**Hand-over after the visit to the regional water authority**

The authority mows flood banks with strimmer crews and has had two men slide into the water. It will tender for a radio-controlled tracked hybrid mower for slopes, with a petrol engine aboard and 24 V electrics to suit its depot chargers. The operator stands on level ground with a handset. We should plan for 500 machines a year across this and similar tenders.

What they need:

- Banks reach 45°. They want to drive across them and straight up, at any cut height.
- At least 3.5 km/h, uphill too.
- A swath of at least 450 mm. Cut height from 30 to 130 mm, set from the handset.
- It travels in a van bay 1,000 mm long, 1,050 mm wide and 600 mm high, and drives in over a ramp that limits it to 180 kg.
- Blade tips no faster than 96.5 m/s, the limit in their safety standard.
- Drives and engine must stop on loss of signal, on a stop button on the machine, and if it starts to go over.
- Wet grass, mud, stones and hidden stakes. A strike must not cost them an engine.
- Winter work starts before sunrise.
- Depot fitters must be able to change the blade, the tracks and other wearing parts with hand tools.

The tender goes to the lowest price that passes, so we aim to sell near €5,500, which leaves about €3,000 for parts and labour. Special tooling has to pay for itself at 500 a year.

Our own shop cuts, folds, welds, turns, mills and paints. Around us we have foundries for sand, die and investment castings, forges, plastic and rubber moulders, extruders, gear cutters, heat treaters, electronics assemblers, and dealers for engines, drives and tracks.

---

## What a 45° bank asks

My first estimate is 140 kg. A tally by group comes to about 162 kg, so I size with that.

- **Climb:** 162 × 9.81 × sin 45° = 1,124 N, or 562 N a track. With about 45 N for rolling, that makes 607 N.
- **Sprocket torque:** the track's cord runs at a radius of 105 mm, so 607 N needs 63.7 N m.
- **Cutter:** up to 13 N m at 3,000 rpm, or 4.1 kW. A fully loaded alternator takes an estimated 1.5 kW of that.

## Engine, deck and tracks: who carries whom

| Choice | Taken | Rejected, and why |
|---|---|---|
| Blade drive | Directly on the crankshaft | An electric blade: 4.1 kW at 24 V is 170 A before losses |
| Engine's place | On the lifting deck | On the frame: the blade drive would have to stretch by the whole cut range |
| Track drive | One electric gearmotor a side | Belts from the engine: the engine moves with the deck, and each track needs its own speed and reverse |
| Deck lift | Four equal arms, deck stays level | Hinged at its rear edge, 431 mm behind the blade: 100 mm of lift tilts the cut by 13° |
| Sprocket | High, at 286 mm | At idler height (111 mm): the motor reaches 160 mm inboard and would run through the deck |

The price is that engine and deck, about 44 kg, rise with the cut height and lift the centre of mass.

## Keeping the nose down

Nose uphill, the machine tips about the rear idlers. On tracks of 32 links I estimate the centre of mass 253 mm ahead of them and 251 mm high at the top cut: atan(253/251) = 45.2°, which leaves nothing for acceleration. The rear idlers therefore sit 76 mm further back, on tracks of 34 links. That puts the centre of mass some 320 mm ahead of them: atan(320/251) = 51.9°, past the tilt switch's 50°.

At 45° this leaves 9.81 × cos 45° × (320 − 251) / 251 = 1.9 m/s² for starting uphill, and the speed controllers' ramps have to be set to 1 m/s². On the way down, the spring brakes can stop the machine at up to 2 × 180 / 0.105 / 162 − 6.9 = 14 m/s² if the tracks grip, and it can then tip over its lower end, nose or tail, even with the deck low. They must take hold more softly.

Two more choices serve this. The front tube, which is also the bumper, has a 6 mm wall. The lid, top cover and alternator hood at the tail are 2 mm aluminium.

## Tracks and their drive

The tracks are bought: 150 mm wide, 34 links of 60 mm. Eleven teeth move 660 mm a turn, so 100 rpm gives 3.96 km/h. The track lies round 69° of the sprocket, so about two teeth share the pull; whether it skips in mud has to be tested.

Each 750 W gearmotor delivers 2.39 N m × 30 × 0.9, or 64.5 N m, and 100 N m at peak. At peak the sprocket key carries 8,000 N on 48 × 2.8 mm, or 60 MPa. The spring brake's 6 N m becomes 180 N m through the 30:1 gear, against 59 N m to hold the slope.

The track pulls 87 mm outboard of the side plate. A welded arch therefore carries a second, self-aligning bearing in the sprocket's outer end. The sprocket lines the arch up. Shims fill the gap under its foot and two pins fix it, which saves machining the welded frame.

Idlers and rollers run on two sealed 6204 bearings each. The end axles slide in slots, with an M10 adjuster on each beam leg.

## Lifting 44 kg

The load is worst at the top cut. The deck's 432 N acts at 177 mm and the actuators at 63 mm: 432 × 177 / 63 = 1,210 N, or 605 N each. The actuators are rated at 1,500 N and have self-locking screws. They use 56 mm of stroke at 7 mm/s, so the full range takes 8 s. A cross tube ties both cranks together, and links carry the motion to the rear arms.

## Stones and stakes

The 520 mm blade turns at 3,000 rpm: π × 0.52 × 50 = 82 m/s. Two 4 mm brass pins at 28 mm radius drive it. At about 230 MPa they shear near 160 N m; clamping friction comes on top. A steel baffle and a slit rubber flap close the front, and a second flap closes the rear.

## Current, cables and stopping

A belt-driven 28 V alternator gives 35 A. Both tracks at rated load take 74 A, so two 12 V, 24 Ah batteries in series supply the other 39 A or more.

Main switch, stop button and a 50° tilt switch share one coil circuit. Any of them cuts the drives, closes the brakes and stops the engine. When the circuit closes again, the speed controllers keep the tracks still until the handset's drive levers have been back at neutral. Without a signal, the receiver's fail-safe stops the tracks, a relay grounds the ignition and the fuel valve shuts. A brake chopper on the front tube burns what the motors return downhill.

Motors, actuators, lamps and engine plug into the control box's front wall. Heavy single leads pass split entries. Leads to the deck hang in loops that follow its travel.

## Making 500 a year

A press tool for the deck might cost €40,000, or €80 on each of the first year's machines. Laser cutting and folding need no such tool, so most of the machine is flat or folded plate.

| Pieces | Material | Process and what it asks |
|---|---|---|
| Side plates, track beams, cranks, arches, baffle | S235, 4 to 8 mm | Laser, brake where folded; inner bend radius one thickness |
| Deck, riser, guard | S355, 3 mm | Laser, brake |
| Control box | DC01, 1.2 and 1.5 mm | Laser, brake, weld |
| Lid, top cover, hood, electrics plate, battery clamps | Aluminium 5052-H32, 2 mm | Laser, brake; hood TIG welded |
| Frame tubes, cover posts | S235 | Saw; drill and tap where bolted |
| Idlers, rollers / sprockets | Cast iron / ductile iron | Sand cast with draft; bores and seats turned |
| Axles, blade adapter, pulleys | C45 | Turn |
| Pivot pins / bushes | 11SMnPb30 / phosphor bronze | Turn |
| Blade | 42CrMo4, 4 mm | Laser, bend, harden, grind |
| Flaps | Natural rubber, 4 mm | Die cut |

Engine, tracks, gearmotors, actuators, alternator, controllers, batteries and lamps are bought.

## Assembly and depot work

1. Weld and coat frame with box, deck, crank, arches and guard.
2. Fit wheels, gearmotors, sprockets and arches. Run the idlers in, which gives 87 mm of slack, lay on the tracks and tension them.
3. Fit guard, lamps and electrics.
4. Build engine, alternator and blade onto the deck, raise it into the frame and pin the arms.
5. Plug in leads, clamp batteries, fit lid and top cover.

One centre bolt holds the blade. A hatch under the alternator comes off with the blade in place, for checking and tensioning the belt. A new belt needs the blade, adapter and front belt cover off as well.

## Check against the brief

| Target | Verdict |
|---|---|
| 45° across | Met standing, by estimate: atan(393/251) = 57° about the lower track's middle. Grip, and the engine's oil supply at that angle, to be tested. Its dealer must state the tilt it allows, nose up too; under 45° means another engine |
| 45° straight up, any cut height | Met standing, by estimate: 51.9° at the top cut, about 56° at the lowest. Starts uphill to be tested. Brake stops on the way down can tip it over: softer braking has to be worked out and tested. Until then, it mustn't go down steep banks, nose or tail first |
| 3.5 km/h, uphill too | Met on the level: 3.96. At 45° to be tested: 64.5 N m against 63.7; if short, a 33:1 gear gives 71 N m at 3.6 km/h |
| Swath 450 mm | Met: 520 |
| Cut 30 to 130 mm, from the handset | Met: 20 to 150 |
| Bay 1,000 × 1,050 × 600 mm | Met: 951 with idlers run out for a stretched track, 940, and 524 with deck raised |
| 180 kg | Met by estimate, 162; to be weighed |
| Tip speed 96.5 m/s | Met: 82 |
| Stops on signal loss, button, tilt | Circuits provided; to be tested |
| Strike spares the engine | To be tested |
| Wet grass, mud, stones | Not shown: cutting on the 2.6 kW that a loaded alternator leaves, clogging, and stones thrown past the flaps, all to be tested |
| Work before sunrise | Two 18 W lamps; to be tested |
| Hand-tool service | Met by layout for blade, belt, flaps, tracks and whole wheels. Bearings and bushes are pressed in; these and the times to be tested |
| 24 V charging | 24 V provided, by a 5 A socket; the depots' charging current and plug have to be asked |
| €3,000 cost | Not costed; to be done before release, with the casting patterns and flap die, which must pay back at 500 a year. Folded plate, direct blade drive and shimmed arches serve it |

Trade-offs, all still open:

- There is no blade clutch or brake, so the blade runs down with the engine. The engine must get a spring-applied flywheel brake, held off only while it may run. What pulls it off, and at what current, has to be worked out with the engine's dealer; its stopping time has to be tested, and it adds cost.
- A full-speed climb at 45° empties the battery in an estimated 20 minutes or less. The authority must say how much of an hour it climbs; the battery's size follows.
- The chopper takes 1 kW for 30 s, about 33 m of steep descent at full speed. A thermal switch on it must open the coil circuit before it overheats, so that the brakes hold the machine while it cools. A way for the switch's two cores, from the front tube past the nearly full clips into the control box, has to be worked out.
- On a 45° side slope the deck may sway an estimated 9 mm; 10 mm is left beside it at the frame's knees. The sway has to be measured on the first machine; if it nears 10, the knees must be cut back.

For the tender: the model that follows doesn't yet have the blade's brake, the chopper's switch or the softer track braking. All three hold up its release.

design.py (build123d, millimetres) builds the pieces and their assembly, and ends with product, the parts list, where each made piece names the folder of its shop programs. Part 1 of 4:

FILE: design.py
"""Radio-controlled tracked hybrid slope mower. x points rearward, y to its right, z up."""
import functools
import math

from build123d import *


SIDES = (-1, 1)  # left, right
THIN, SHEET, PLATE = 2, 3, 4  # sheet; a bend's inner radius is one thickness
FLAT, ARM_T, LUG_T = 6, 8, 12  # plate
CLEAR = {3: 3.4, 4: 4.5, 5: 5.5, 6: 6.6, 8: 9, 10: 11}  # clearance holes by thread
PITCH = {3: 0.5, 4: 0.7, 5: 0.8, 6: 1, 8: 1.25, 10: 1.5, 12: 1.75}

# Frame
FRONT, REAR, FRAME_Y = -402, 354, 306
RAIL_TOP, RAIL_BOTTOM = 331, 261
INNER_Y = FRAME_Y - PLATE
RAIL_W, RAIL_WALL, RAIL_R, SOCKET_WAY = 50, 6, 8, 20  # the front tube is also the bumper
RAIL_H, RAIL_MIDDLE = RAIL_TOP - RAIL_BOTTOM, (FRONT + RAIL_W / 2, (RAIL_TOP + RAIL_BOTTOM) / 2)
LEDGE_Y, LEDGE_END = 272, 145
SHELF_Y, SHELF_X = 359, (-300, 311)
THROAT_X, THROAT_Z, HUMP_R = -225, 173, 66
TIE_HOLES, TIE_HOLE = ((-207, 316), (-45, 316)), 5
LEDGE_HOLE = (100, 292)
GUSSET_X, GUSSET_H = (-117, 56), 66
REAR_TUBE, REAR_TUBE_WALL, REAR_TUBE_X = 40, 2, 328
TORSION_TUBE, TORSION_WALL, TORSION_X = (40, 20), 1.5, (-210, REAR_TUBE_X + REAR_TUBE / 2)
KNEE_Y, KNEE_TOE = (250, 281), 20  # inner edge at the rear tube and beside the deck, which sways on a side slope
POST, POST_X, POST_Y = 16, 135, 288
POST_THREAD, COVER_LUG_X, COVER_LUG_L, COVER_LUG_H = 16, 297, 25, 26

# Undercarriage
TRACK_Y, TRACK_W, LINKS = 393, 150, 34
BAND, TREAD_H, CORD = 15, 18, 8  # CORD: depth of the pitch line in the band
GUIDE_H, POCKET, LINK_START = 24, (26, 20, 13), 10
BEAM_X, IDLER_X, IDLER_R, ROLLER_R, RIM_W = 38, 344, 78, 62, 22  # x of wheels, slots and adjusters counts from the track beam's middle, at BEAM_X
IDLER_Z, ROLLER_Z = TREAD_H + BAND + IDLER_R, TREAD_H + BAND + ROLLER_R
IDLER_HOLES, IDLER_HOLE_D, IDLER_HOLE_R = 5, 24, 50
BEAM_W, BEAM_TOP, BEAM_BOTTOM = 96, 151, 73
BEAM_L, BEAM_WEB_L, SLOT_X = 778, 704, (320, 364)
BEAM_Y, BEAM_INNER_Y = TRACK_Y + BEAM_W / 2, TRACK_Y - BEAM_W / 2
ROLLER_WINDOW, IDLER_NOTCH = (84, RIM_W + 8), (112, 64)
WHEEL_BEARING = (20, 47, 14)  # 6204
SPACER_L, SPACER_D, WHEEL_HUB_R = 19.8, 26, 30
WHEEL_GRIP, WHEEL_BORE = 12, 40
WHEEL_HUB_L = SPACER_L + 2 * WHEEL_BEARING[2]
AXLE_L, AXLE_THREAD, COLLAR_PRESS = BEAM_W - 2 * PLATE - 1, 24, 0.04  # a wheel goes into the beam with 1 to spare
SEAT_FIT, SLIP_FIT = 0.02, 0.02  # a bearing's seat is so much under it, and a shaft so much under its bore
ADJUSTER_X, ROD_OUT, PULL_L = (-230, 259), 16, 36
PULL_W, PULL_H, PULL_HOLE = 30, 28, 10.5
SPROCKET_X, SPROCKET_Z, TEETH, ROOT_R = 195, 286, 11, 97
TIP_R, RIM_R, SPOKES, SPOKE = 109, 85, 4, (24, 11)
HUB_D, HUB_NECK_D, HUB_IN, HUB_OUT = 56, 48, -48, 47  # along the sprocket's axis
HUB_BORE_END, HUB_ROOM_D, HUB_GRIP = 12, 36, 22  # along the sprocket's axis
STUB_BEARING, STUB_FLOAT = (17, 40, 16), 2  # self-aligning 2203, free to slide on its stub
STUB_SPIGOT = 20
ARCH_Y, ARCH_R, FOOT_L, FOOT_T = 452, 67, 190, 5
FOOT_Y, PAD_Y, FOOT_BOLT_Y, FOOT_BOLT_X = (436, 462), (418, 463), 448, (-84, 0, 84)
# The sprocket itself lines the arch up: the gap under its foot (0 to 4) is packed in steps of 0.1, the bolts are drawn up in wide holes,
ARCH_SHIM, FOOT_HOLE, ARCH_DOWEL, ARCH_DOWELS = 2, 9, (5, 12), [(s * 52, -5) for s in SIDES]  # dowels from the middle bolt
FOOT_Z = BEAM_TOP + FLAT + ARCH_SHIM
STUB_SHOULDER = ARCH_Y - TRACK_Y - HUB_OUT - STUB_FLOAT

# Gearmotors
SHAFT_D, KEY, NOSE_D = 25, (8, 7), 80
NOSE_L, MOTOR_PCD, MOTOR_OFFSET = 40, 104, 62
MOTOR_D, MOTOR_L, GEARCASE_L = 96, 130, 30
OUTLET, OUTLET_Y = (38, 26, 66), 182  # the box that the leads leave by: length, width, and height over the motor's axis
SHAFT_SHOULDER, SHAFT_SEAT = TRACK_Y + HUB_IN - INNER_Y, HUB_BORE_END - HUB_IN - 2
KEY_L, KEYWAY_TO = 56, SHAFT_D / 2 + 3.3  # DIN 6885; 60 MPa on the key's flank at 100 N m
END_WASHER_D = 34

# Deck lift
PIVOT_X, PIVOT_Z = (-293, 10), 311
TIE_EYE, TUBE_EYE = (-40, 69), (-42, 117)  # from the pivot
LIFT_EYE = (178, 25)
CROSS_TUBE_D, CROSS_TUBE_WALL, CROSS_TUBE_L = 26.9, 2.6, 644
TUBE_EYE_R, SADDLE_R = 20, 16  # round the cross tube; the inner crank's saddle stops short of the lamp
EYE, PLAY = 14, 0.25  # bore of all pivots and links, and what comes off the pin or bush in it
PIN_D, PIN_HEAD, BOSS_D = EYE - PLAY, (24, 4), 30
BOSS_SPIGOT, PIVOT_HOLE = 17.8, 18
BUSH_D, BUSH_FLANGE, BUSH_PRESS = 18, (24, 1.5), 0.07
LINK_BUSH_BORE, LINK_FLANGE = 8.3, (20, 1)
ARM_Y = 250  # the arms' inboard faces; shifted and sprung on a side slope, they still pass the actuators' bolts
SIDE_PLAY, END_PLAY = 2, 0.4  # to each side: where the welded frame, crank and deck meet; and at the rear arms and tie links
OUTER_Y = FRAME_Y + SIDE_PLAY + BUSH_FLANGE[1]  # inboard faces of outer crank, hangers and tie links
LINK_Y, TIE_Y = (ARM_Y - LINK_FLANGE[1] - play - FLAT for play in (SIDE_PLAY, END_PLAY))
LINK_BUSH_L, TIE_BUSH_L = ARM_Y - LINK_Y + SIDE_PLAY, ARM_Y - TIE_Y + END_PLAY
BOSS_Y = [ARM_Y + ARM_T + BUSH_FLANGE[1] + play for play in (SIDE_PLAY, END_PLAY)]  # front, rear
CLIP_Y, CLIP = [ARM_Y - play - 2.5 for play in (SIDE_PLAY, END_PLAY)], (12, 23, 1.3)  # DIN 6799 clip behind a washer
TIE_W, CABLE_TIE_X = 26, (-282, -72)
ACTUATOR_X, ACTUATOR_Y, ACTUATOR_Z, ROD_D = -110, 287, 360, 19.8
ACTUATOR_BOSS, ACTUATOR_BOSS_WAY = (19, -9, 47), (0, -0.6, 0.8)  # where its lead leaves
ROD_END, ROD_END_WALL, ROD_END_L, ROD_END_HOLES = 25, 2.5, 42, 20
CRANK_SPACER_L, SPACER_SHOULDER = OUTER_Y - ARM_Y - ARM_T, (18, 9.5)  # the shoulder keeps the rod end's bolt off the outer crank
CRANK_BOLT = (PIVOT_X[0] + TIE_EYE[0], PIVOT_Z + TIE_EYE[1])
ACTUATOR_L = math.dist((ACTUATOR_X, ACTUATOR_Z), CRANK_BOLT)
ACTUATOR_TUBE, CAP_X, CAP_SPIGOT = [(-12, -19), (12, -19), (17, -11), (17, 17, 12), (-17, 17, 12), (-17, -11)], 129, (27, 8)
EYE_D, LUG_EYE_D = 8.2, 8.4
CUT_HEIGHTS, CUT_HEIGHT = (20, 150), 141

# Deck and cutter
DECK_TOP, DECK_BOTTOM, DECK_Y = 207, 128, 271
DECK_X, LIP = (-338, 411), (24, 23)
FLAP_BARS, FLAP_LEAN, FLAP_BAR, FLAP_W = ((-320, 188), (395, 188)), 14, 12, 528
FLAP_H, FLAP_T, FLAP_TABS = 90, 4, 7
FLAP_TOP, FLAP_SLIT = FLAP_BAR / 2 + 1, (4.5, 72)
FLAP_SCREW_Y, FLAP_BAR_THREAD = (-226, -113, 0, 113, 226), 16
BAFFLE, BAFFLE_TOP, BAFFLE_GAP = (70, 8), 18, 1  # height and thickness; its top and its gap, from the front flap bar
ENGINE_X, ENGINE_PCD, ENGINE_PILOT, RISER_TOP = -20, 203, 64, 243
RISER_X, RISER_Y, RISER_FOOT_Y, BELT_TAKE_UP = (-135, 285), 96, 128, 30
RISER_BOLTS = [(x, s * 116) for x in (-112, 80, 262) for s in SIDES]
RISER_VENT, HATCH, HATCH_TAIL = 5, 168, (258, 64)  # gap under the riser's ends; the deck's opening under engine and belt
HATCH_X, HATCH_BOLT_Y, HATCH_EDGE = ((-118, 89), (112, 270)), 78, 11  # bolts of the belt cover and of the service hatch behind it
HATCH_BOLTS = [(x, s * HATCH_BOLT_Y) for ends in HATCH_X for x in ends for s in SIDES]
BELT_Z, BELT_SPAN, PULLEY_D, PULLEY_W = 228, 228.5, (100, 60), 16  # XPZ 710 belt; datum diameters
GROOVE_W, GROOVE_DEPTH, GROOVE_ANGLES = 9.7, 11, dict(zip(PULLEY_D, (38, 34)))  # ISO 4183 SPZ: the narrower groove up to a datum diameter of 80
ALTERNATOR_X, ALTERNATOR_BOLT_Y, ALTERNATOR_SHAFT = ENGINE_X + BELT_SPAN, 50, 17
ALTERNATOR_KEY, ALTERNATOR_KEYWAY_TO = (5, 5), 10.8
CRANK_END, PULLEY_HUB_Z, ADAPTER_D = RISER_TOP - 80, 210, 44
ADAPTER_FLANGE, DOWEL_R, DOWEL = (76, 10), 28, (4, 12)  # the brass dowels shear at 160 N m, far under what bends the crankshaft
BLADE_L, BLADE_W, BLADE_T = 520, 50, 4
BLADE_EDGE, BLADE_BEVEL, BLADE_LAND = 33, 25, 0.4
WING_X, WING_ANGLE, WING_R = 190, 30, 10
ADAPTER_L = PULLEY_HUB_Z - CUT_HEIGHT - BLADE_T
HOOD_X, HOOD_Y, HOOD_TOP = (133, 287), 132, 447
HOOD_APRON, HOOD_LIP, HOOD_FLANGE, HOOD_FLANGE_Z = 87, 22, 28, 230
HOOD_SIDE_L = HOOD_X[1] - HOOD_X[0] - 2 * THIN
HOOD_SLOTS, HOOD_SLOT_PITCH, HOOD_SLOT, HOOD_SLOT_Z = 6, 25, (172, 8), 340
HOOD_MIDDLE, HOOD_BOLT = sum(HOOD_X) / 2, (56, 146)
HOOD_BOLTS = [(HOOD_MIDDLE + k * HOOD_BOLT[0], s * HOOD_BOLT[1]) for k in SIDES for s in SIDES]
HOOD_CLIP_Z, FLANGE_CLIP = 420, (116, 360)  # bolts of the clips for the engine's and the alternator's leads
CLIP_DROP, CLIP_BORES = 16, (13, 6)

# Engine cowl: x from the crankshaft, then half width and height of the skirt's edge, its crease, the brim, the dome's foot and its shoulder
COWL = [(-229, (36, 428), (44, 430), (53, 433), (32, 442), (10, 444)),
        (-214, (55, 410), (63, 424), (74, 436), (47, 448), (14, 451)),
        (-190, (73, 400), (81, 420), (93, 441), (64, 455), (19, 463)),
        (-160, (86, 396), (93, 417), (106, 447), (81, 460), (25, 483)),
        (-120, (100, 394), (106, 420), (119, 452), (97, 464), (38, 496)),
        (-60, (116, 392), (124, 430), (132, 457), (112, 467), (61, 498)),
        (0, (124, 390), (130, 438), (137, 458), (117, 467), (72, 498)),
        (55, (118, 390), (123, 440), (129, 457), (107, 466), (64, 496)),
        (100, (96, 392), (100, 430), (105, 452), (82, 463), (48, 492)),
        (138, (50, 410), (54, 428), (59, 445), (44, 458), (26, 486))]
CELL, CELL_X, SHROUD_Z = 11, (-186, 50), 345
# Seen from above, on its right half: the sunk honeycomb panel, and the raised plate on the nose
COWL_PANEL = [(-190, 23, 4), (-186, 58, 20), (-160, 78), (-120, 94), (-60, 109), (0, 114), (57, 103, 4), (32, 68, 10), (0, 71), (-60, 60), (-120, 38), (-160, 26)]
NOSE_PLATE = [(-225, 36, 10), (-206, 62), (-172, 82), (-190, 58), (-197, 30, 20)]
# Seen from the side: the scoop under the brim, the facet behind it, and the notch under the nose
COWL_SCOOP = [(-130, 425), (-80, 438, 60), (-25, 446, 60), (52, 451, 2), (45, 420, 2), (-38, 412, 10), (-60, 404), (-110, 404)]
COWL_FACET = [(52, 451), (84, 452), (93, 440), (75, 415, 3), (45, 420)]
NOSE_NOTCH = [(-230, 415), (-164, 418, 6), (-158, 380), (-230, 380)]
FILLER, OIL = (124, -87), (12, 140)
EXHAUST, EXHAUST_DIP, EXHAUST_L = (-236, 100, 281), 30, 24  # the outlet blows down through the gap between front tube and deck

# Guard and lamps
GUARD_TOP, GUARD_Y, GRILLE_Y, GUARD_DEPTH = 446, (272, 290), (115, 132), 62  # widths are halves, at foot and top
LAMP_SLOTS, LAMP_SLOT_PITCH, LAMP_SLOT_W, LAMP_SLOT_ENDS = 7, 21, 11, ((135, 350), (147, 429))
GRILLE_SLOTS, GRILLE_SLOT_PITCH, GRILLE_SLOT, GRILLE_SLOT_Z = 19, 11.2, (84, 6), 387
GUARD_FOOT_W, RAIL_BOLT_X, GRILLE_BOLT_Y, LAMP_Y = 45, -372, 80, 213
LAMP_W, LAMP_TILT, LAMP_NUT = 110, (-4, 24), 6.5  # LAMP_TILT: x and z of the screws that it tilts on
CHOPPER_Y, CHOPPER_SPAN, CHOPPER = -35, 200, (184, 54, 30)  # the brake chopper lies on the front tube, which takes its heat
CHOPPER_BOLTS = [(FRONT + RAIL_W, CHOPPER_Y + s * CHOPPER_SPAN / 2, RAIL_MIDDLE[1]) for s in SIDES]

# Control box
BOX_X, BOX_END, BOX_FLOOR = 311, 478, 286
TRAY_T, END_T = 1.2, 1.5
BOX_TOP, BOX_Y, BOX_LIP = 466, INNER_Y - END_T, 335
SILL_TOP, SILL, SILL_LEAN, SEAL = 460, 7, 20, (9, 6)  # the front wall's edge leans in, and presses a third into the lid's foam tape
LID_GRIP, LID_NOTCH = (120, 22), (34, 3)
SLOPE = ((412, BOX_TOP), (BOX_END, 388))
LID_Y, LID_FLANGE, LID_SCREWS, LID_OPEN = 305.5, 16, [(s * 200, 318) for s in SIDES], 135
HINGE_X, HINGE_Y, HINGE_Z = 305, 172, 472
HINGE_W, HINGE_SCREW, HINGE_SCREW_Y = 48, 26, 14
COVER_X, COVER_Y, COVER_FLANGE = (111, 306), 305, 30
NOTCH_X, NOTCH_Y = 166, 193
COVER_RIB, COVER_RIB_Y = 25, 278  # rear flange
SWITCH_X, SWITCH_Y, SWITCH_HOLE = 372, 249, 22.5
STOP_TRAVEL, METER_CUTOUT = 4, (26.5, 45.5)
FAN, FAN_SCREWS, VENT = (370, 377), 71.5, (376, 380)
VENT_SCREWS, SOCKET, SOCKET_SCREWS = 82.5, (353, 433), 40
# In the front wall, as y and z: entries for the leads that go from stud to stud, and a socket for each of the others
ENTRIES, ENTRY_D = ((-231, 431), (0, 400), (231, 431)), 20
ENTRY_WAYS = (((-3, 4), (3, 4)), ((-4.5, 6), (4.5, 6)), ((0, 7),))  # y and diameter: brake chopper, alternator, starter
MOTOR_SOCKET, SIGNAL_SOCKETS = (244, 354), {"sensors": (229, 386), "lamp": (251, 386), "actuator": (251, 408), "engine": (229, 408)}
MOTOR_SOCKETS = [(s * MOTOR_SOCKET[0], MOTOR_SOCKET[1]) for s in SIDES]
SOCKETS = [(s * y, z) for name, (y, z) in SIGNAL_SOCKETS.items() for s in SIDES if s > 0 or name != "engine"]
MOTOR_THREAD, SIGNAL_THREAD, SOCKET_TAIL, SOCKET_NOSE, PLUG_L = 28, 12, 12, (3, 13), 42  # the nose and the plug's end from the wall
PANEL_GROMMETS, GROMMET_D = ((-238, 412), (0, 412), (238, 412)), 40
SOLENOID, SOLENOID_SPAN, ANTENNA = (281, 400), 56, (372, 172)
DRAIN, DRAIN_D = (447, 307), 8
FLOOR_DRAINS = [(x, s * 287) for x in (360, 464) for s in SIDES]
BATTERY, BATTERY_X, BATTERY_Y, BATTERY_PLAY = (77, 181, 167), 356.5, 124.5, 0.8
CLAMP_W, CLAMP_BOLT, PAD_GAP = 24, 108, 4
PANEL_X, PANEL_Y, PANEL_TOP, PANEL_BOLTS = 400, 265, 440, [(416, s * 200) for s in SIDES]
# Units on the electrics plate: y, z and the spacing of their two screws
UNITS = {"left controller": (-204, 346, 108), "right controller": (204, 346, 108), "contactor": (-106, 346, 56), "fuse": (-170, 416, 80),
         "converter": (-85, 414, 62), "bus bar": (160, 414, 96), "fuse block": (-100, 384, 76), "ignition relay": (-68, 307, 40),
         "control relay": (-119, 307, 40), "tilt switch": (45, 385, 34)}
RECEIVER, BOARDS, BOARD = (65, 418), ((-2, 335), (90, 335)), (76, 64, 1.6)
BOARD_HOLES, STANDOFF_L = (68, 56), 10
BOARD_SUPPLY, BOARD_OUTPUTS, BOARD_SIGNALS = (-17, 25), (12, 25), (32, -12)  # middles of its two terminal blocks and its header
CLINCH = {4: (5.4, 7.9, 2), 5: (6.4, 8.7, 2), 6: (8.7, 11, 4)}  # hole, body and height of a self-clinching nut
FLOOR_TOP, WALL_FACE, PANEL_FACE = BOX_FLOOR + TRAY_T, BOX_X + TRAY_T, PANEL_X + THIN

CUT = Mode.SUBTRACT


# ---------------------------------------------------------------- Sketching aids

def side(y=0):
    """The plane of a side view at y: sketched in x and z, its normal toward -y."""
    return Plane.XZ.offset(-y)


def at(point, axis, x_dir=None):
    """The place of a round part whose z axis points along axis."""
    return Location(Plane(point, x_dir=x_dir, z_dir=axis))


def outline(points, plane=Plane.XY):
    """A closed sketch; a third number rounds that corner."""
    with BuildSketch() as sketch:
        Polygon(*[p[:2] for p in points], align=None)
        for p in points:
            if len(p) > 2 and p[2]:
                fillet(sketch.vertices().sort_by_distance((p[0], p[1], 0))[0], p[2])
    return plane * sketch.sketch


def shifted(before, point, after, distance):
    """A corner moved so that both its lines lie distance further left."""
    normals = [Vector(a[1] - b[1], b[0] - a[0]).normalized() for a, b in ((before, point), (point, after)) if a and b]
    move = (normals[0] + normals[-1]) * (distance / (1 + normals[0].dot(normals[-1])))
    return point[0] + move.X, point[1] + move.Y


def folded(points, thickness, plane, radius=None):
    """The section of a bent sheet that lies to the left of the line through points."""
    radius, near, far = radius or thickness, [], []
    for before, point, after in zip([None, *points], points, [*points[1:], None]):
        radii = (0, 0)
        if before and after:
            left = (point[0] - before[0]) * (after[1] - point[1]) > (point[1] - before[1]) * (after[0] - point[0])
            radii = (radius + thickness, radius) if left else (radius, radius + thickness)
        near.append((*point, radii[0]))
        far.append((*shifted(before, point, after, thickness), radii[1]))
    return outline(near + far[::-1], plane)


def web(first, second, plane=Plane.XY):
    """Two circles (x, y, radius) and what lies between their tangents."""
    (x1, y1, r1), (x2, y2, r2) = first, second
    way, spread = math.atan2(y2 - y1, x2 - x1), math.acos((r1 - r2) / math.hypot(x2 - x1, y2 - y1))

    def rim(circle, angle):
        return circle[0] + circle[2] * math.cos(way + angle), circle[1] + circle[2] * math.sin(way + angle)

    with BuildSketch() as sketch:
        with BuildLine():
            ThreePointArc(rim(first, spread), rim(first, math.pi), rim(first, -spread))
            Line(rim(first, -spread), rim(second, -spread))
            ThreePointArc(rim(second, -spread), rim(second, 0), rim(second, spread))
            Line(rim(second, spread), rim(first, spread))
        make_face()
    return plane * sketch.sketch


def block(x, y, z, radius=0, along=Axis.Z, mode=Mode.ADD):
    """A box between the pairs x, y and z, with its edges along one axis rounded."""
    with BuildPart() as box:
        with Locations((sum(x) / 2, sum(y) / 2, sum(z) / 2)):
            Box(abs(x[1] - x[0]), abs(y[1] - y[0]), abs(z[1] - z[0]))
        if radius:
            fillet(box.edges().filter_by(along), radius)
    add(box.part, mode=mode)


def rods(points, axis, diameter, length, mode=Mode.ADD):
    """Cylinders that start at points and run along axis."""
    with Locations(*[at(p, axis) for p in points]):
        Cylinder(diameter / 2, length, align=(Align.CENTER, Align.CENTER, Align.MIN), mode=mode)


def holes(points, axis, diameter, depth):
    rods(points, axis, diameter, depth, CUT)


def tap_drill(size):
    return round(size - PITCH[size] + 0.01, 1)


def tap_drill_depth(size, thread):
    return thread + 4 * PITCH[size]


def blind_threads(points, axis, size, thread):
    holes(points, axis, size, thread)
    holes(points, axis, tap_drill(size), tap_drill_depth(size, thread))


def turned(profile, mode=Mode.ADD):
    """A half section of (radius, z) points, revolved about z."""
    revolve(outline(profile, Plane.XZ), Axis.Z, mode=mode)


def sleeve(outside, bore, z0, z1, edge=0.4):
    r, b = outside / 2, bore / 2
    return [(b + edge, z0), (r - edge, z0), (r, z0 + edge), (r, z1 - edge), (r - edge, z1), (b + edge, z1), (b, z1 - edge), (b, z0 + edge)]


def square(centre, pitch):
    return [(centre[0] + i * pitch / 2, centre[1] + j * pitch / 2) for i in SIDES for j in SIDES]


def circle(radius, count, start=0):
    return [(radius * math.cos(a), radius * math.sin(a)) for a in (math.radians(start + 360 * k / count) for k in range(count))]


def mirrored(piece):
    with BuildPart() as part:
        add(piece)
        mirror(about=Plane.XZ, mode=Mode.REPLACE)
    return part.part


X, Y, Z = (1, 0, 0), (0, 1, 0), (0, 0, 1)
DOWN, FORWARD = (0, 0, -1), (-1, 0, 0)


# ---------------------------------------------------------------- Frame

def make_side_plate_right():
    """A Z section: the ledge turns in at the top, the shelf turns out onto the track beam."""
    bend, ledge_start, throat_r = 2 * PLATE, FRONT + RAIL_W + 1, (RAIL_BOTTOM - THROAT_Z) / 2
    root = BEAM_TOP + bend
    with BuildPart() as part:
        with BuildSketch(side(FRAME_Y)):
            add(outline([(FRONT, RAIL_BOTTOM), (THROAT_X, RAIL_BOTTOM), (THROAT_X, THROAT_Z), (SHELF_X[0], THROAT_Z, 4), (SHELF_X[0], root),
                         (SHELF_X[1], root), (REAR, 180, 6), (REAR, RAIL_TOP, 4), (FRONT, RAIL_TOP, 2 * PLATE)]))
            with Locations((SPROCKET_X, SPROCKET_Z)):
                Circle(HUMP_R)  # gearmotor seat
                Circle(NOSE_D / 2 + 0.2, mode=CUT)
                with PolarLocations(MOTOR_PCD / 2, 4):
                    Circle(CLEAR[8] / 2, mode=CUT)
            with Locations((THROAT_X, THROAT_Z + throat_r)):
                Circle(throat_r, mode=CUT)
            with Locations(((ledge_start + LEDGE_END) / 2, RAIL_TOP)):
                Rectangle(LEDGE_END - ledge_start, 2 * bend, mode=CUT)
            with Locations((ledge_start - PLATE / 2, RAIL_TOP), (LEDGE_END + PLATE / 2, RAIL_TOP)):
                SlotOverall(2 * bend + 2 * PLATE + 2, PLATE, rotation=90, mode=CUT)  # bend reliefs
            with Locations(*[(x, PIVOT_Z) for x in PIVOT_X]):
                Circle(PIVOT_HOLE / 2, mode=CUT)
            with Locations(*TIE_HOLES):
                Circle(TIE_HOLE / 2, mode=CUT)
        extrude(amount=PLATE)
        extrude(folded([(FRAME_Y, RAIL_TOP - bend - 0.5), (FRAME_Y, RAIL_TOP), (LEDGE_Y, RAIL_TOP)], PLATE, Plane.YZ.offset(ledge_start)),
                LEDGE_END - ledge_start)
        extrude(folded([(INNER_Y, root + 0.5), (INNER_Y, BEAM_TOP), (SHELF_Y, BEAM_TOP)], PLATE, Plane.YZ.offset(SHELF_X[0])), SHELF_X[1] - SHELF_X[0])
        holes([(*LEDGE_HOLE, RAIL_TOP)], DOWN, 6, PLATE)
    return part.part


def make_side_plate_left():
    return mirrored(make_side_plate_right())


def make_front_rail():
    """Guard and brake chopper screw into the tube's wall; the lamps' bolts are driven through its floor."""
    with BuildPart() as part:
        with BuildSketch(side()):
            with Locations(RAIL_MIDDLE):
                RectangleRounded(RAIL_W, RAIL_H, RAIL_R)
                RectangleRounded(RAIL_W - 2 * RAIL_WALL, RAIL_H - 2 * RAIL_WALL, RAIL_R - RAIL_WALL, mode=CUT)
        extrude(amount=INNER_Y, both=True)
        holes([(RAIL_BOLT_X, s * GRILLE_BOLT_Y, RAIL_TOP) for s in SIDES], DOWN, 6, RAIL_WALL)
        holes([(RAIL_BOLT_X, s * LAMP_Y, RAIL_TOP) for s in SIDES], DOWN, CLEAR[8], RAIL_WALL)
        holes([(RAIL_BOLT_X, s * LAMP_Y, RAIL_BOTTOM) for s in SIDES], Z, SOCKET_WAY, RAIL_WALL)
        holes(CHOPPER_BOLTS, FORWARD, 6, RAIL_WALL)
    return part.part


def make_rear_tube():
    with BuildPart() as part:
        with BuildSketch(side()):
            RectangleRounded(REAR_TUBE, REAR_TUBE, 2 * REAR_TUBE_WALL)
            RectangleRounded(REAR_TUBE - 2 * REAR_TUBE_WALL, REAR_TUBE - 2 * REAR_TUBE_WALL, REAR_TUBE_WALL, mode=CUT)
        extrude(amount=INNER_Y, both=True)
    return part.part


def make_torsion_tube():
    """It lies under the shelf against the track beam, and keeps the track from leaning on a side slope."""
    with BuildPart() as part:
        with BuildSketch(Plane.YZ.offset(TORSION_X[0])):
            RectangleRounded(*TORSION_TUBE, 2 * TORSION_WALL)
            RectangleRounded(*[size - 2 * TORSION_WALL for size in TORSION_TUBE], TORSION_WALL, mode=CUT)
        extrude(amount=TORSION_X[1] - TORSION_X[0])
    return part.part


def make_knee():
    """It caps the torsion tube and leads its torque round the deck into the rear tube."""
    low, chin = BEAM_TOP - TORSION_TUBE[1], BOX_FLOOR - REAR_TUBE
    with BuildPart() as part:
        extrude(outline([(KNEE_Y[0], BOX_FLOOR), (KNEE_Y[0], chin), (KNEE_Y[1], chin - KNEE_Y[1] + KNEE_Y[0], 20), (KNEE_Y[1], low, 12), (BEAM_INNER_Y, low, 3),
                         (BEAM_INNER_Y, BEAM_TOP, 3), (INNER_Y + KNEE_TOE, BEAM_TOP), (INNER_Y, BEAM_TOP + KNEE_TOE), (INNER_Y, BOX_FLOOR)], Plane.YZ),
                ARM_T / 2, both=True)
    return part.part


def make_track_beam():
    """An upturned channel with round ends; its web is cut away for the wheels and the guide lugs."""
    half, leg = BEAM_W / 2, BEAM_TOP - 2 * PLATE - BEAM_BOTTOM
    with BuildPart() as part:
        extrude(folded([(half, BEAM_BOTTOM), (half, BEAM_TOP), (-half, BEAM_TOP), (-half, BEAM_BOTTOM)], PLATE, Plane.YZ), BEAM_WEB_L / 2, both=True)
        with BuildSketch(side(half), side(PLATE - half)):
            with Locations((0, BEAM_BOTTOM + leg / 2)):
                SlotOverall(BEAM_L, leg)
        extrude(amount=PLATE)
        with BuildSketch(side()):
            with Locations(*[(s * sum(SLOT_X) / 2, IDLER_Z) for s in SIDES]):
                SlotCenterToCenter(SLOT_X[1] - SLOT_X[0], CLEAR[10])
            with Locations((0, ROLLER_Z)):
                Circle(CLEAR[10] / 2)
        extrude(amount=half, both=True, mode=CUT)
        with BuildSketch(Plane.XY.offset(BEAM_TOP)):
            RectangleRounded(*ROLLER_WINDOW, 4)
            with Locations(*[(s * BEAM_WEB_L / 2, 0) for s in SIDES]):
                RectangleRounded(2 * IDLER_NOTCH[0], IDLER_NOTCH[1], 8)
        extrude(amount=-PLATE, mode=CUT)
    return part.part


def make_gusset():
    """Its corner is clipped to clear the shelf's bend."""
    reach = SHELF_Y - FRAME_Y - 1
    with BuildPart() as part:
        with BuildSketch(Plane.YZ):
            with BuildLine():
                Polyline((6, GUSSET_H), (0, GUSSET_H), (0, 6), (6, 0), (reach, 0), (reach, 5))
                RadiusArc((reach, 5), (6, GUSSET_H), 70)
            make_face()
        extrude(amount=FLAT / 2, both=True)
    return part.part


def foot_plate(across, thickness, hole, dowel=ARCH_DOWEL[0]):
    with BuildPart() as part:
        with BuildSketch():
            with Locations((0, sum(across) / 2 - FOOT_BOLT_Y)):
                RectangleRounded(FOOT_L + 6, across[1] - across[0], 3)
            with Locations(*[(x, 0) for x in FOOT_BOLT_X]):
                Circle(hole / 2, mode=CUT)
            with Locations(*ARCH_DOWELS):
                Circle(dowel / 2, mode=CUT)
        extrude(amount=thickness)
    return part.part


def make_arch_pad():
    return foot_plate(PAD_Y, FLAT, 6)


def make_adjuster_lug():
    with BuildPart() as part:
        extrude(outline([(-ROD_OUT, -PULL_W / 2), (13, -PULL_W / 2, 11), (13, PULL_W / 2, 11), (-ROD_OUT, PULL_W / 2)], Plane.YZ), LUG_T / 2, both=True)
        holes([(-LUG_T / 2, 0, 0)], X, CLEAR[10], LUG_T)
    return part.part


def make_actuator_lug():
    drop = RAIL_TOP - ACTUATOR_Z
    with BuildPart() as part:
        with BuildSketch(side()):
            add(outline([(-10, drop), (36, drop), (17, 10, 14), (-10, 10, 10)]))
            Circle(LUG_EYE_D / 2, mode=CUT)
        extrude(amount=PLATE / 2, both=True)
    return part.part


def boss_profile(face_y):
    """Its root is chamfered for the weld; a second weld ties it to the ledge above."""
    length, bore = INNER_Y - face_y, EYE / 2
    return [(bore + 0.5, 0), (BOSS_D / 2 - 0.5, 0), (BOSS_D / 2, 0.5), (BOSS_D / 2, length - PLATE), (BOSS_D / 2 - PLATE, length),
            (BOSS_SPIGOT / 2, length), (BOSS_SPIGOT / 2, length + PLATE - 0.5),
            (BOSS_SPIGOT / 2 - 0.5, length + PLATE), (bore + 0.5, length + PLATE), (bore, length + PLATE - 0.5), (bore, 0.5)]


def make_pivot_boss():
    with BuildPart() as part:
        turned(boss_profile(BOSS_Y[0]))
    return part.part


def make_arm_boss():
    with BuildPart() as part:
        turned(boss_profile(BOSS_Y[1]))
    return part.part


POST_L = BOX_TOP - THIN - RAIL_TOP


def make_cover_post():
    with BuildPart() as part:
        Box(POST, POST, POST_L, align=(Align.CENTER, Align.CENTER, Align.MAX))
        blind_threads([(0, 0, 0)], DOWN, 6, POST_THREAD)
    return part.part


def make_cover_lug():
    with BuildPart() as part:
        block((BOX_X - COVER_LUG_X - COVER_LUG_L, BOX_X - COVER_LUG_X), (-POST / 2, POST / 2), (-COVER_LUG_H, 0))
        blind_threads([(0, 0, 0)], DOWN, 6, POST_THREAD)
    return part.part


# ---------------------------------------------------------------- Undercarriage

TRACK_WHEELS = [(BEAM_X + IDLER_X, IDLER_Z, IDLER_R), (SPROCKET_X, SPROCKET_Z, ROOT_R), (BEAM_X - IDLER_X, IDLER_Z, IDLER_R)]


def wraps():
    """Each wheel that the track wraps, with the angles at which it meets and leaves it."""
    leave = [(math.atan2(b[1] - a[1], b[0] - a[0]) - math.acos((a[2] - b[2]) / math.dist(a[:2], b[:2]))) % math.tau for a,
             b in zip(TRACK_WHEELS, TRACK_WHEELS[1:] + TRACK_WHEELS[:1])]
    return [(wheel, leave[k - 1], leave[k - 1] + (leave[k] - leave[k - 1]) % math.tau) for k, wheel in enumerate(TRACK_WHEELS)]


def on_wheel(wheel, angle, out):
    return Vector(wheel[0] + (wheel[2] + out) * math.cos(angle), 0, wheel[1] + (wheel[2] + out) * math.sin(angle))


def track_runs():
    """The pitch line from the front idler's lowest point: a straight run and an arc to each wheel."""
    for (last, _, _), (wheel, meet, leave) in zip(wraps()[-1:] + wraps(), wraps()):
        yield wheel, meet, (on_wheel(wheel, meet, CORD) - on_wheel(last, meet, CORD)).length, (wheel[2] + CORD) * (leave - meet)


TRACK_PITCH = sum(straight + arc for _, _, straight, arc in track_runs()) / LINKS


def link_plane(link):
    """On the band's inner face at that link: x along the track, z outward."""
    distance = (LINK_START + link * TRACK_PITCH) % (LINKS * TRACK_PITCH)
    for wheel, meet, straight, arc in track_runs():
        if distance <= straight + arc:
            angle = meet + max(distance - straight, 0) / (wheel[2] + CORD)
            along = Vector(-math.sin(angle), 0, math.cos(angle))
            return Plane(on_wheel(wheel, angle, 0) + along * min(distance - straight, 0), x_dir=along, z_dir=(math.cos(angle), 0, math.sin(angle)))
        distance -= straight + arc


def track_outline(out):
    return outline([(*tuple(on_wheel((x, z, 0), (meet + leave) / 2, (r + out) / math.cos((leave - meet) / 2)))[::2], r + out) for (x, z, r), meet,
                    leave in wraps()], side())


def tooth_direction():
    """Toward the pocket of the track that lies on top of the sprocket."""
    return min((link_plane(k + 0.5) for k in range(LINKS)), key=lambda plane: -plane.origin.Z).z_dir


def make_track():
    """Rubber track 150 x 60 x 34: staggered T lugs outside, two rows of guide lugs inside, a pocket for a tooth between its steel links."""
    foot = [(-15, -9), (-15, -44), (-20, -50), (-20, -77), (13, -77), (13, -58), (30, -58), (30, -26), (17, -26), (17, -9)]
    with BuildPart() as tread:
        extrude(outline(foot, Plane.XY.offset(BAND - 6)), TREAD_H + 6.5, taper=24)
    with BuildPart() as guides:
        with Locations(*[Pos(0, s * 21.5, 1 - GUIDE_H / 2) * Rot(-90, 0, 0) for s in SIDES]):
            Wedge(26, GUIDE_H + 2, 19, 8, 5, 18, 14)
    with BuildPart() as cross:  # slits in the skin over each pocket let the mud out
        for turn in (40, -40):
            Box(POCKET[0] - 4, 1.2, 6, rotation=(0, 0, turn))
    links = [Location(link_plane(k)) for k in range(LINKS)]
    gaps = [Location(link_plane(k + 0.5)) for k in range(LINKS)]
    with BuildPart() as part:
        extrude(track_outline(BAND), TRACK_W / 2, both=True)
        with Locations(*links, *[gap * Rot(0, 0, 180) for gap in gaps]):
            add(tread.part)
        extrude(track_outline(BAND + TREAD_H), TRACK_W / 2, both=True, mode=Mode.INTERSECT)
        extrude(track_outline(0), TRACK_W, both=True, mode=CUT)
        with Locations(*links):
            add(guides.part)
        with Locations(*gaps):
            Box(POCKET[0], POCKET[1], 2 * POCKET[2], mode=CUT)
            with Locations((0, 0, BAND)):
                Box(POCKET[0] - 4, POCKET[1], 2, mode=CUT)
                add(cross.part, mode=CUT)
    return part.part


def wheel_bore():
    """Two seats for 6204 bearings with a shoulder between them, from +z to -z."""
    seat, half = (WHEEL_BEARING[1] - SEAT_FIT) / 2, WHEEL_HUB_L / 2
    upper = [(seat + 0.5, half), (seat, half - 0.5), (seat, SPACER_L / 2), (WHEEL_BORE / 2, SPACER_L / 2)]
    return upper + [(r, -z) for r, z in upper[::-1]]


def wheel_grip():
    """The hub's turned end, from its face to the cast part."""
    half = WHEEL_HUB_L / 2
    return [(WHEEL_HUB_R - 0.5, half), (WHEEL_HUB_R, half - 0.5), (WHEEL_HUB_R, half - WHEEL_GRIP), (WHEEL_HUB_R + 2.3, half - WHEEL_GRIP)]


def wheel_flank(radius):
    """The web and the rim's side as cast, from the hub outward."""
    return [(WHEEL_HUB_R + 2.5, 3.5, 3), (radius - 8, 3.5, 3), (radius - 7, RIM_W / 2, 1.5)]


def wheel_tread(radius):
    return [(radius - 1, RIM_W / 2), (radius, RIM_W / 2 - 1)]


def lightening_holes():
    with BuildPart() as cores:
        with PolarLocations(IDLER_HOLE_R, IDLER_HOLES):
            with Locations(Rot(0, 0, 0), Rot(180, 0, 0)):
                Cone(IDLER_HOLE_D / 2, IDLER_HOLE_D / 2 + 0.5, 10, align=(Align.CENTER, Align.CENTER, Align.MIN))
    return cores.part


def wheel(radius, holed):
    upper = wheel_grip() + wheel_flank(radius) + wheel_tread(radius)
    with BuildPart() as part:
        turned(upper + [(r, -z, *rest) for r, z, *rest in upper[::-1]] + wheel_bore()[::-1])
        if holed:
            add(lightening_holes(), mode=CUT)
    return part.part


def make_idler():
    return wheel(IDLER_R, True)


def make_roller():
    return wheel(ROLLER_R, False)


def axle_profile():
    """A head at +z; a collar pressed on the other end makes wheel, bearings and spacer one unit."""
    r, head, half = (WHEEL_BEARING[0] - SLIP_FIT) / 2, SPACER_D / 2, AXLE_L / 2
    return [(0, 0.3 - half), (r - 1, 0.3 - half), (r, 1.3 - half), (r, WHEEL_HUB_L / 2), (head, WHEEL_HUB_L / 2), (head, half - 1), (head - 1, half), (0, half)]


def make_axle():
    with BuildPart() as part:
        turned(axle_profile())
        for s, (_, end) in zip(SIDES, (axle_profile()[0], axle_profile()[-1])):
            blind_threads([(0, 0, end)], (0, 0, -s), 10, AXLE_THREAD)
    return part.part


def collar_profile():
    return sleeve(SPACER_D, WHEEL_BEARING[0] - SLIP_FIT - COLLAR_PRESS, -AXLE_L / 2, -WHEEL_HUB_L / 2, 0.6)


def make_axle_collar():
    with BuildPart() as part:
        turned(collar_profile())
    return part.part


def spacer_profile():
    return sleeve(SPACER_D, WHEEL_BEARING[0] + 0.3, -SPACER_L / 2, SPACER_L / 2)


def make_wheel_spacer():
    with BuildPart() as part:
        turned(spacer_profile())
    return part.part


def make_pull_plate():
    """Clamped under the axle bolt; the adjuster rod is welded to its upright."""
    with BuildPart() as part:
        extrude(folded([(-15, 0), (PULL_L, 0), (PULL_L, PULL_H)], PLATE, side()), PULL_W / 2, both=True)
        fillet(part.edges().filter_by(Axis.Z).group_by(Axis.X)[0], 7)
        holes([(0, 0, 0)], Z, CLEAR[10], PLATE)
        holes([(PULL_L, 0, ROD_OUT)], FORWARD, PULL_HOLE, PLATE)
    return part.part


def drafted(width, height, plane):
    """A bar's section that is widest at the parting."""
    w, h = width / 2, height / 2
    return outline([(w, 0), (w - 0.6, h), (0.6 - w, h), (-w, 0), (0.6 - w, -h), (w - 0.6, -h)], plane)


def sprocket_wheel():
    """Rim, teeth and spokes as cast, on a solid middle."""
    upper = [(0, 10), (HUB_D / 2 + 1, 10), (HUB_D / 2 + 5, SPOKE[1] / 2, 3), (RIM_R, SPOKE[1] / 2, 2.5), (RIM_R + 0.6, RIM_W / 2, 2),
             (ROOT_R - 0.4, RIM_W / 2, 2)]
    with BuildPart() as tooth:
        loft([drafted(22, 16, Plane.YZ.offset(ROOT_R - 3)), drafted(9, 13, Plane.YZ.offset(TIP_R))], ruled=True)
    with BuildSketch() as windows:
        Circle(RIM_R - 3)
        Circle(HUB_D / 2 + 8, mode=CUT)
        with PolarLocations(RIM_R / 2, SPOKES, 45):
            Rectangle(RIM_R, SPOKE[0], mode=CUT)
        fillet(windows.vertices(), 5)
    with BuildPart() as part:
        turned([*upper, (ROOT_R, 0), *[(r, -z, *rest) for r, z, *rest in upper[::-1]]])
        extrude(windows.sketch, SPOKE[1] / 2 + 0.5, both=True, taper=-2, mode=CUT)
        with PolarLocations(0, TEETH):
            add(tooth.part)
    return part.part


def sprocket_hub():
    """The hub's outside; its outer end is turned as a grip."""
    r = HUB_D / 2
    return [(HUB_NECK_D / 2, HUB_IN), (HUB_NECK_D / 2 + 1, -18), (r + 2.5, -10), (r + 2.8, 0), (r + 2.1, HUB_OUT - HUB_GRIP), (r, HUB_OUT - HUB_GRIP),
            (r, HUB_OUT - 0.8), (r - 0.8, HUB_OUT)]


def sprocket_bore():
    seat, floor = (STUB_BEARING[1] - SEAT_FIT) / 2, HUB_OUT - STUB_BEARING[2]
    return [(seat + 0.5, HUB_OUT), (seat, HUB_OUT - 0.5), (seat, floor), (HUB_ROOM_D / 2, floor), (HUB_ROOM_D / 2, HUB_BORE_END), (SHAFT_D / 2, HUB_BORE_END),
            (SHAFT_D / 2, HUB_IN + 0.5), (SHAFT_D / 2 + 0.5, HUB_IN)]


def keyway(width, reach, z):
    block((0, reach), (-width / 2, width / 2), z, mode=CUT)


def make_sprocket():
    with BuildPart() as part:
        add(sprocket_wheel())
        turned(sprocket_hub() + [(0, HUB_OUT), (0, HUB_IN)])
        turned(sprocket_bore() + [(0, HUB_IN), (0, HUB_OUT)], CUT)
        keyway(KEY[0], KEYWAY_TO, (HUB_IN, HUB_BORE_END))
    return part.part


def thick_washer(diameter, thickness):
    with BuildPart() as part:
        with BuildSketch():
            Circle(diameter / 2)
            Circle(CLEAR[10] / 2, mode=CUT)
        extrude(amount=thickness)
    return part.part


def make_end_washer():
    return thick_washer(END_WASHER_D, FLAT)

def make_arch():
    foot = FOOT_Z + FOOT_T - SPROCKET_Z
    with BuildPart() as part:
        with BuildSketch(side()):
            with BuildLine():
                Polyline((ARCH_R, 0), (ARCH_R + 3, foot), (35, foot), (20, -58))
                ThreePointArc((20, -58), (0, -42), (-20, -58))
                Polyline((-20, -58), (-35, foot), (-ARCH_R - 3, foot), (-ARCH_R, 0))
                ThreePointArc((-ARCH_R, 0), (0, ARCH_R), (ARCH_R, 0))
            make_face()
            Circle(STUB_SPIGOT / 2 + 0.15, mode=CUT)
        extrude(amount=FLAT / 2, both=True)
    return part.part


def make_arch_foot():
    return foot_plate(FOOT_Y, FOOT_T, FOOT_HOLE)


def make_arch_shim():
    return foot_plate(FOOT_Y, ARCH_SHIM, FOOT_HOLE, FOOT_HOLE)


def stub_profile():
    r, spigot, start = (STUB_BEARING[0] - SLIP_FIT) / 2, STUB_SPIGOT / 2, -STUB_SHOULDER - STUB_FLOAT - STUB_BEARING[2]
    return [(0, start), (r - 1, start), (r, start + 1), (r, -STUB_SHOULDER), (SPACER_D / 2, -STUB_SHOULDER), (SPACER_D / 2, 0), (spigot, 0),
            (spigot, FLAT - 0.8), (spigot - 0.8, FLAT), (0, FLAT)]


def make_stub_axle():
    with BuildPart() as part:
        turned(stub_profile())
    return part.part


def key_seat(size, length, shaft, z, mode=Mode.ADD):
    """A DIN 6885 A key as it lies in its shaft, on the +x side."""
    with BuildPart() as key:
        with BuildSketch(Plane.YZ.offset(shaft / 2 - 0.6 * size[1])):
            with Locations((0, z)):
                SlotOverall(length, size[0], rotation=90)
        extrude(amount=size[1])
    add(key.part, mode=mode)


SPROCKET_KEY = (KEY, KEY_L, SHAFT_D, SHAFT_SHOULDER + SHAFT_SEAT / 2)
CRANK_KEY = (KEY, KEY_L, SHAFT_D, 203)
PULLEY_KEY = (ALTERNATOR_KEY, 12, ALTERNATOR_SHAFT, BELT_Z)


def make_key(seat):
    with BuildPart() as part:
        key_seat(*seat)
    return part.part


def make_gearmotor():
    """z points outboard from the mounting face; the finned motor lies behind the output, with its brake on the end."""
    with BuildPart() as part:
        extrude(web((0, 0, 62), (MOTOR_OFFSET, 0, 50)), -GEARCASE_L)
        turned([(0, 0), (NOSE_D / 2, 0), (NOSE_D / 2, NOSE_L - 3), (NOSE_D / 2 - 3, NOSE_L), (0, NOSE_L)])
        with BuildSketch(Plane((MOTOR_OFFSET, 0, -GEARCASE_L))):
            Circle(MOTOR_D / 2)
            with PolarLocations(MOTOR_D / 2, 20, 9):
                Rectangle(8, 7, mode=CUT)
        extrude(amount=26 - MOTOR_L)
        rods([(MOTOR_OFFSET, 0, -GEARCASE_L)], DOWN, MOTOR_D - 16, MOTOR_L)
        holes([(0, 0, 10)], Z, 30.2, NOSE_L)
        holes([(x, y, 0) for x, y in circle(MOTOR_PCD / 2, 4)], DOWN, 8, 20)
    return part.part


def make_gearmotor_outlet():
    """The motor is clocked on its gearcase so that this box stands on top."""
    with BuildPart() as part:
        block((-OUTLET[0] / 2, OUTLET[0] / 2), (-OUTLET[1] / 2, OUTLET[1] / 2), (MOTOR_D / 4, OUTLET[2]), 3)
        holes([(0, -OUTLET[1] / 2, 0)], Y, MOTOR_D, OUTLET[1])
    return part.part


def make_gearmotor_shaft():
    r, end = (SHAFT_D - SLIP_FIT) / 2, SHAFT_SHOULDER + SHAFT_SEAT
    with BuildPart() as part:
        turned([(0, 10.1), (15, 10.1), (15, SHAFT_SHOULDER), (r, SHAFT_SHOULDER), (r, end - 1), (r - 1, end), (0, end)])
        key_seat(*SPROCKET_KEY, mode=CUT)
        holes([(0, 0, end)], DOWN, 10, 24)
    return part.part


# ---------------------------------------------------------------- Deck lift

def crank_outline(top, head):
    """The cranked upright from the pivot to the tie bolt, and on to the cross tube."""
    knee = (-19, 9, 16)
    with BuildSketch() as sketch:
        add(web((0, 0, 18), knee))
        add(web(knee, (TIE_EYE[0] - 1, TIE_EYE[1] - 8, 16)))
        add(web((TIE_EYE[0] - 1, TIE_EYE[1] - 8, 16), (*TUBE_EYE, 15) if top else (*TIE_EYE, 15)))
        if top:
            with Locations(TUBE_EYE):
                Circle(head)
    return sketch.sketch


def lever(top, lifts):
    with BuildPart() as part:
        with BuildSketch(side()):
            add(crank_outline(top, SADDLE_R if lifts else TUBE_EYE_R))
            if lifts:
                add(web((0, 0, 18), (*LIFT_EYE, 13)))
                with Locations(LIFT_EYE):
                    Circle(4, mode=CUT)
            if top:
                with Locations(TUBE_EYE):
                    Circle(CROSS_TUBE_D / 2 + 0.15, mode=CUT)
                    if lifts:  # a saddle, which passes under the lamp hood
                        Rectangle(50, 25, align=(Align.CENTER, Align.MIN), mode=CUT)
            Circle(BUSH_D / 2, mode=CUT)
            with Locations(TIE_EYE):
                Circle(LINK_BUSH_BORE / 2, mode=CUT)
        extrude(amount=ARM_T / 2, both=True)
    return part.part


def make_outer_crank():
    return lever(True, False)


def make_inner_crank():
    return lever(True, True)


def make_rear_arm():
    return lever(False, True)


def make_cross_tube():
    with BuildPart() as part:
        with BuildSketch(side()):
            Circle(CROSS_TUBE_D / 2)
            Circle(CROSS_TUBE_D / 2 - CROSS_TUBE_WALL, mode=CUT)
        extrude(amount=CROSS_TUBE_L / 2, both=True)
    return part.part


def make_tie_link():
    span = PIVOT_X[1] - PIVOT_X[0]
    with BuildPart() as part:
        with BuildSketch(side()):
            SlotCenterPoint((span / 2, 0), (0, 0), TIE_W)
            with Locations((0, 0), (span, 0)):
                Circle(EYE / 2, mode=CUT)
        extrude(amount=FLAT / 2, both=True)
    return part.part


def make_cable_tie():
    band = 1.2
    with BuildPart() as part:
        block((-2, 2), (-FLAT / 2 - band, FLAT / 2 + band), (-TIE_W / 2 - band, TIE_W / 2 + band), band, Axis.X)
        block((-2, 2), (-FLAT / 2, FLAT / 2), (-TIE_W / 2, TIE_W / 2), mode=CUT)
        block((-3, 3), (-FLAT / 2, 2), (TIE_W / 2, TIE_W / 2 + 4.5))
        block((-2, 2), (-band, 0), (TIE_W / 2, TIE_W / 2 + 8))
    return part.part


PIN_HEAD_Y = (OUTER_Y + ARM_T + 0.2, FRAME_Y)  # front, rear
PIN_GRIP = [head - clip for head, clip in zip(PIN_HEAD_Y, CLIP_Y)]


def pin_profile(grip):
    """A headed pin with a groove for a DIN 6799 clip."""
    r, groove = PIN_D / 2, -grip
    return [(0, groove - 5), (r - 1, groove - 5), (r, groove - 4), (r, groove - CLIP[2] - 0.1), (CLIP[0] / 2, groove - CLIP[2] - 0.1), (CLIP[0] / 2, groove),
            (r, groove),
            (r, 0), (PIN_HEAD[0] / 2, 0), (PIN_HEAD[0] / 2, PIN_HEAD[1] - 1), (PIN_HEAD[0] / 2 - 1, PIN_HEAD[1]), (0, PIN_HEAD[1])]


def make_crank_pin():
    with BuildPart() as part:
        turned(pin_profile(PIN_GRIP[0]))
    return part.part


def make_arm_pin():
    with BuildPart() as part:
        turned(pin_profile(PIN_GRIP[1]))
    return part.part


def bush_profile(outside, bore, length, flange):
    r, b = outside / 2, bore / 2
    return [(b + 0.3, -flange[1]), (flange[0] / 2, -flange[1]), (flange[0] / 2, 0), (r, 0), (r, length - 0.4), (r - 0.4, length), (b + 0.3, length),
            (b, length - 0.3), (b, 0.3 - flange[1])]


PIVOT_BUSH = bush_profile(BUSH_D + BUSH_PRESS, EYE, ARM_T - 0.2, BUSH_FLANGE)
LINK_BUSH, TIE_BUSH = (bush_profile(PIN_D, LINK_BUSH_BORE, length - LINK_FLANGE[1], LINK_FLANGE) for length in (LINK_BUSH_L, TIE_BUSH_L))


def crank_spacer_profile():
    edge, step = 0.3, CRANK_SPACER_L - SPACER_SHOULDER[1]
    shank, shoulder = (sleeve(diameter, LINK_BUSH_BORE, 0, CRANK_SPACER_L, edge) for diameter in (PIN_D, SPACER_SHOULDER[0]))
    return [*shank[:3], (PIN_D / 2, step), (SPACER_SHOULDER[0] / 2, step), *shoulder[3:]]


def make_pivot_bush():
    with BuildPart() as part:
        turned(PIVOT_BUSH)
    return part.part


def make_link_bush():
    with BuildPart() as part:
        turned(LINK_BUSH)
    return part.part


def make_tie_bush():
    with BuildPart() as part:
        turned(TIE_BUSH)
    return part.part


def make_crank_spacer():
    with BuildPart() as part:
        turned(crank_spacer_profile())
    return part.part


ROD_END_X = (ACTUATOR_L + 12 - ROD_END_L, ACTUATOR_L + 12)
ROD_BOLT_X = ACTUATOR_L - ROD_END_HOLES


def make_rod_end():
    """A square sleeve that is bolted over the actuator's rod and turns on the crank spacer."""
    with BuildPart() as part:
        with BuildSketch(Plane.YZ.offset(ROD_END_X[0])):
            RectangleRounded(ROD_END, ROD_END, 4)
            RectangleRounded(ROD_END - 2 * ROD_END_WALL, ROD_END - 2 * ROD_END_WALL, 4 - ROD_END_WALL, mode=CUT)
        extrude(amount=ROD_END_L)
        holes([(ACTUATOR_L, -ROD_END / 2, 0)], Y, EYE, ROD_END)
        holes([(ROD_BOLT_X, -ROD_END / 2, 0)], Y, EYE_D, ROD_END)
    return part.part


def make_actuator():
    """x runs from the rear eye toward the rod; the motor lies above the tube."""
    tang, gearcase = ROD_END / 2 - PLATE - 0.25, outline([(-18, -19, 4), (18, -19, 4), (18, 57, 17), (-18, 57, 17)])
    with BuildPart() as seam:
        extrude(gearcase, 0.8)
        extrude(offset(gearcase, -0.7, mode=Mode.PRIVATE), 0.8, mode=CUT)
    with BuildPart() as part:
        extrude(Plane.YZ.offset(11) * gearcase, 22)
        extrude(outline(ACTUATOR_TUBE, Plane.YZ.offset(33)), CAP_X - 33)
        with Locations(at((33, 0, 38.5), X)):
            Cylinder(19, 74, align=(Align.CENTER, Align.CENTER, Align.MIN))
        fillet(part.edges().filter_by(GeomType.CIRCLE).filter_by(lambda e: e.radius == 19).sort_by(Axis.X)[-1], 3)
        rods([(107, 0, 38.5)], X, 13, 3)
        rods([(33, s * 14, 18) for s in SIDES], X, 7, 7)
        rods([(107, 0, 38.5 + s * 12) for s in SIDES], X, 5, 2)  # the motor's tie screws
        with Locations(*[at((x, 0, 38.5), X) for x in (35, 100)]):  # seams of the motor's end caps
            add(ring(36.6, 38.2, 1.2), mode=CUT)
        with Locations(at((25, 0, 0), X, Y)):  # seam of the gearcase
            add(seam.part, mode=CUT)
        holes([(11, s * 13, -14) for s in SIDES], X, 7, 2.5)
        rods([(14, s * 13, -14) for s in SIDES], FORWARD, 5.5, 2.5)  # its screws
        rods([ACTUATOR_BOSS], ACTUATOR_BOSS_WAY, 9, 13)
        extrude(outline([(12, -9), (12, 9), (-9, 9, 8.5), (-9, -9, 8.5)], side()), tang, both=True)
        holes([(0, -tang, 0)], Y, EYE_D, 2 * tang)
        holes([(28, 0, 0)], X, ROD_D + 0.2, CAP_X)
        holes([(CAP_X, 0, 0)], FORWARD, *CAP_SPIGOT)
    return part.part


def make_actuator_cap():
    with BuildPart() as part:
        extrude(outline(ACTUATOR_TUBE, Plane.YZ.offset(CAP_X)), 10)
        rods([(CAP_X, 0, 0)], FORWARD, *CAP_SPIGOT)
        holes([(0, 0, 0)], X, ROD_D + 0.2, ACTUATOR_L)
    return part.part


def make_actuator_rod():
    with BuildPart() as part:
        rods([(ROD_BOLT_X + 9, 0, 0)], FORWARD, ROD_D, 128)
        holes([(ROD_BOLT_X, -ROD_D / 2, 0)], Y, EYE_D, ROD_D)
    return part.part


def crank_angle(cut_height):
    """How far the crank has turned rearward, in degrees, at that cut height."""
    return math.degrees(math.atan2(LIFT_EYE[1], LIFT_EYE[0]) - math.asin((LIFT_EYE[1] + cut_height - CUT_HEIGHT) / math.hypot(*LIFT_EYE)))


def rod_travel(cut_height):
    bolt = Vector(*TIE_EYE).rotate(Axis.Z, -crank_angle(cut_height))
    return math.dist((PIVOT_X[0] + bolt.X, PIVOT_Z + bolt.Y), (ACTUATOR_X, ACTUATOR_Z)) - ACTUATOR_L


# ---------------------------------------------------------------- Deck and cutter

def make_deck():
    with BuildPart() as part:
        lips = [(DECK_X[1] + LIP[0], DECK_TOP - LIP[1]), (DECK_X[1], DECK_TOP), (DECK_X[0], DECK_TOP), (DECK_X[0] - LIP[0], DECK_TOP - LIP[1])]
        extrude(folded(lips, SHEET, side()), DECK_Y - 2 * SHEET, both=True)
        skirts = [(DECK_Y, DECK_BOTTOM), (DECK_Y, DECK_TOP), (-DECK_Y, DECK_TOP), (-DECK_Y, DECK_BOTTOM)]
        extrude(folded(skirts, SHEET, Plane.YZ.offset(DECK_X[0] + 4)), DECK_X[1] - DECK_X[0] - 8)
        fillet(part.edges().filter_by(Axis.Y).group_by(Axis.Z)[0], 12)
        holes([(x, -DECK_Y, z) for x, z in FLAP_BARS], Y, CLEAR[6], 2 * DECK_Y)
        block((ENGINE_X - HATCH / 2, ENGINE_X + HATCH / 2), (-HATCH / 2, HATCH / 2), (DECK_BOTTOM, DECK_TOP), 12, mode=CUT)
        block((ENGINE_X, HATCH_TAIL[0]), (-HATCH_TAIL[1], HATCH_TAIL[1]), (DECK_BOTTOM, DECK_TOP), 24, mode=CUT)
        holes([(x, y, DECK_TOP) for x, y in HATCH_BOLTS], DOWN, CLINCH[6][0], SHEET)
        holes([(x, y, DECK_TOP) for x, y in RISER_BOLTS], DOWN, CLEAR[8], SHEET)
        holes([(x, y, DECK_TOP) for x, y in HOOD_BOLTS], DOWN, CLEAR[6], SHEET)
    return part.part


def make_baffle():
    """It takes the stones that the blade throws forward. A tab that folds back round it ends 15 short of the blade."""
    half, foot, clip = DECK_Y - SHEET, BAFFLE_TOP - BAFFLE[0], 2 * SHEET
    right = [(half, foot), (half, BAFFLE_TOP - clip), (half - clip, BAFFLE_TOP)]
    with BuildPart() as part:
        extrude(outline(right + [(-y, z) for y, z in right[::-1]], Plane.YZ), BAFFLE[1])
    return part.part
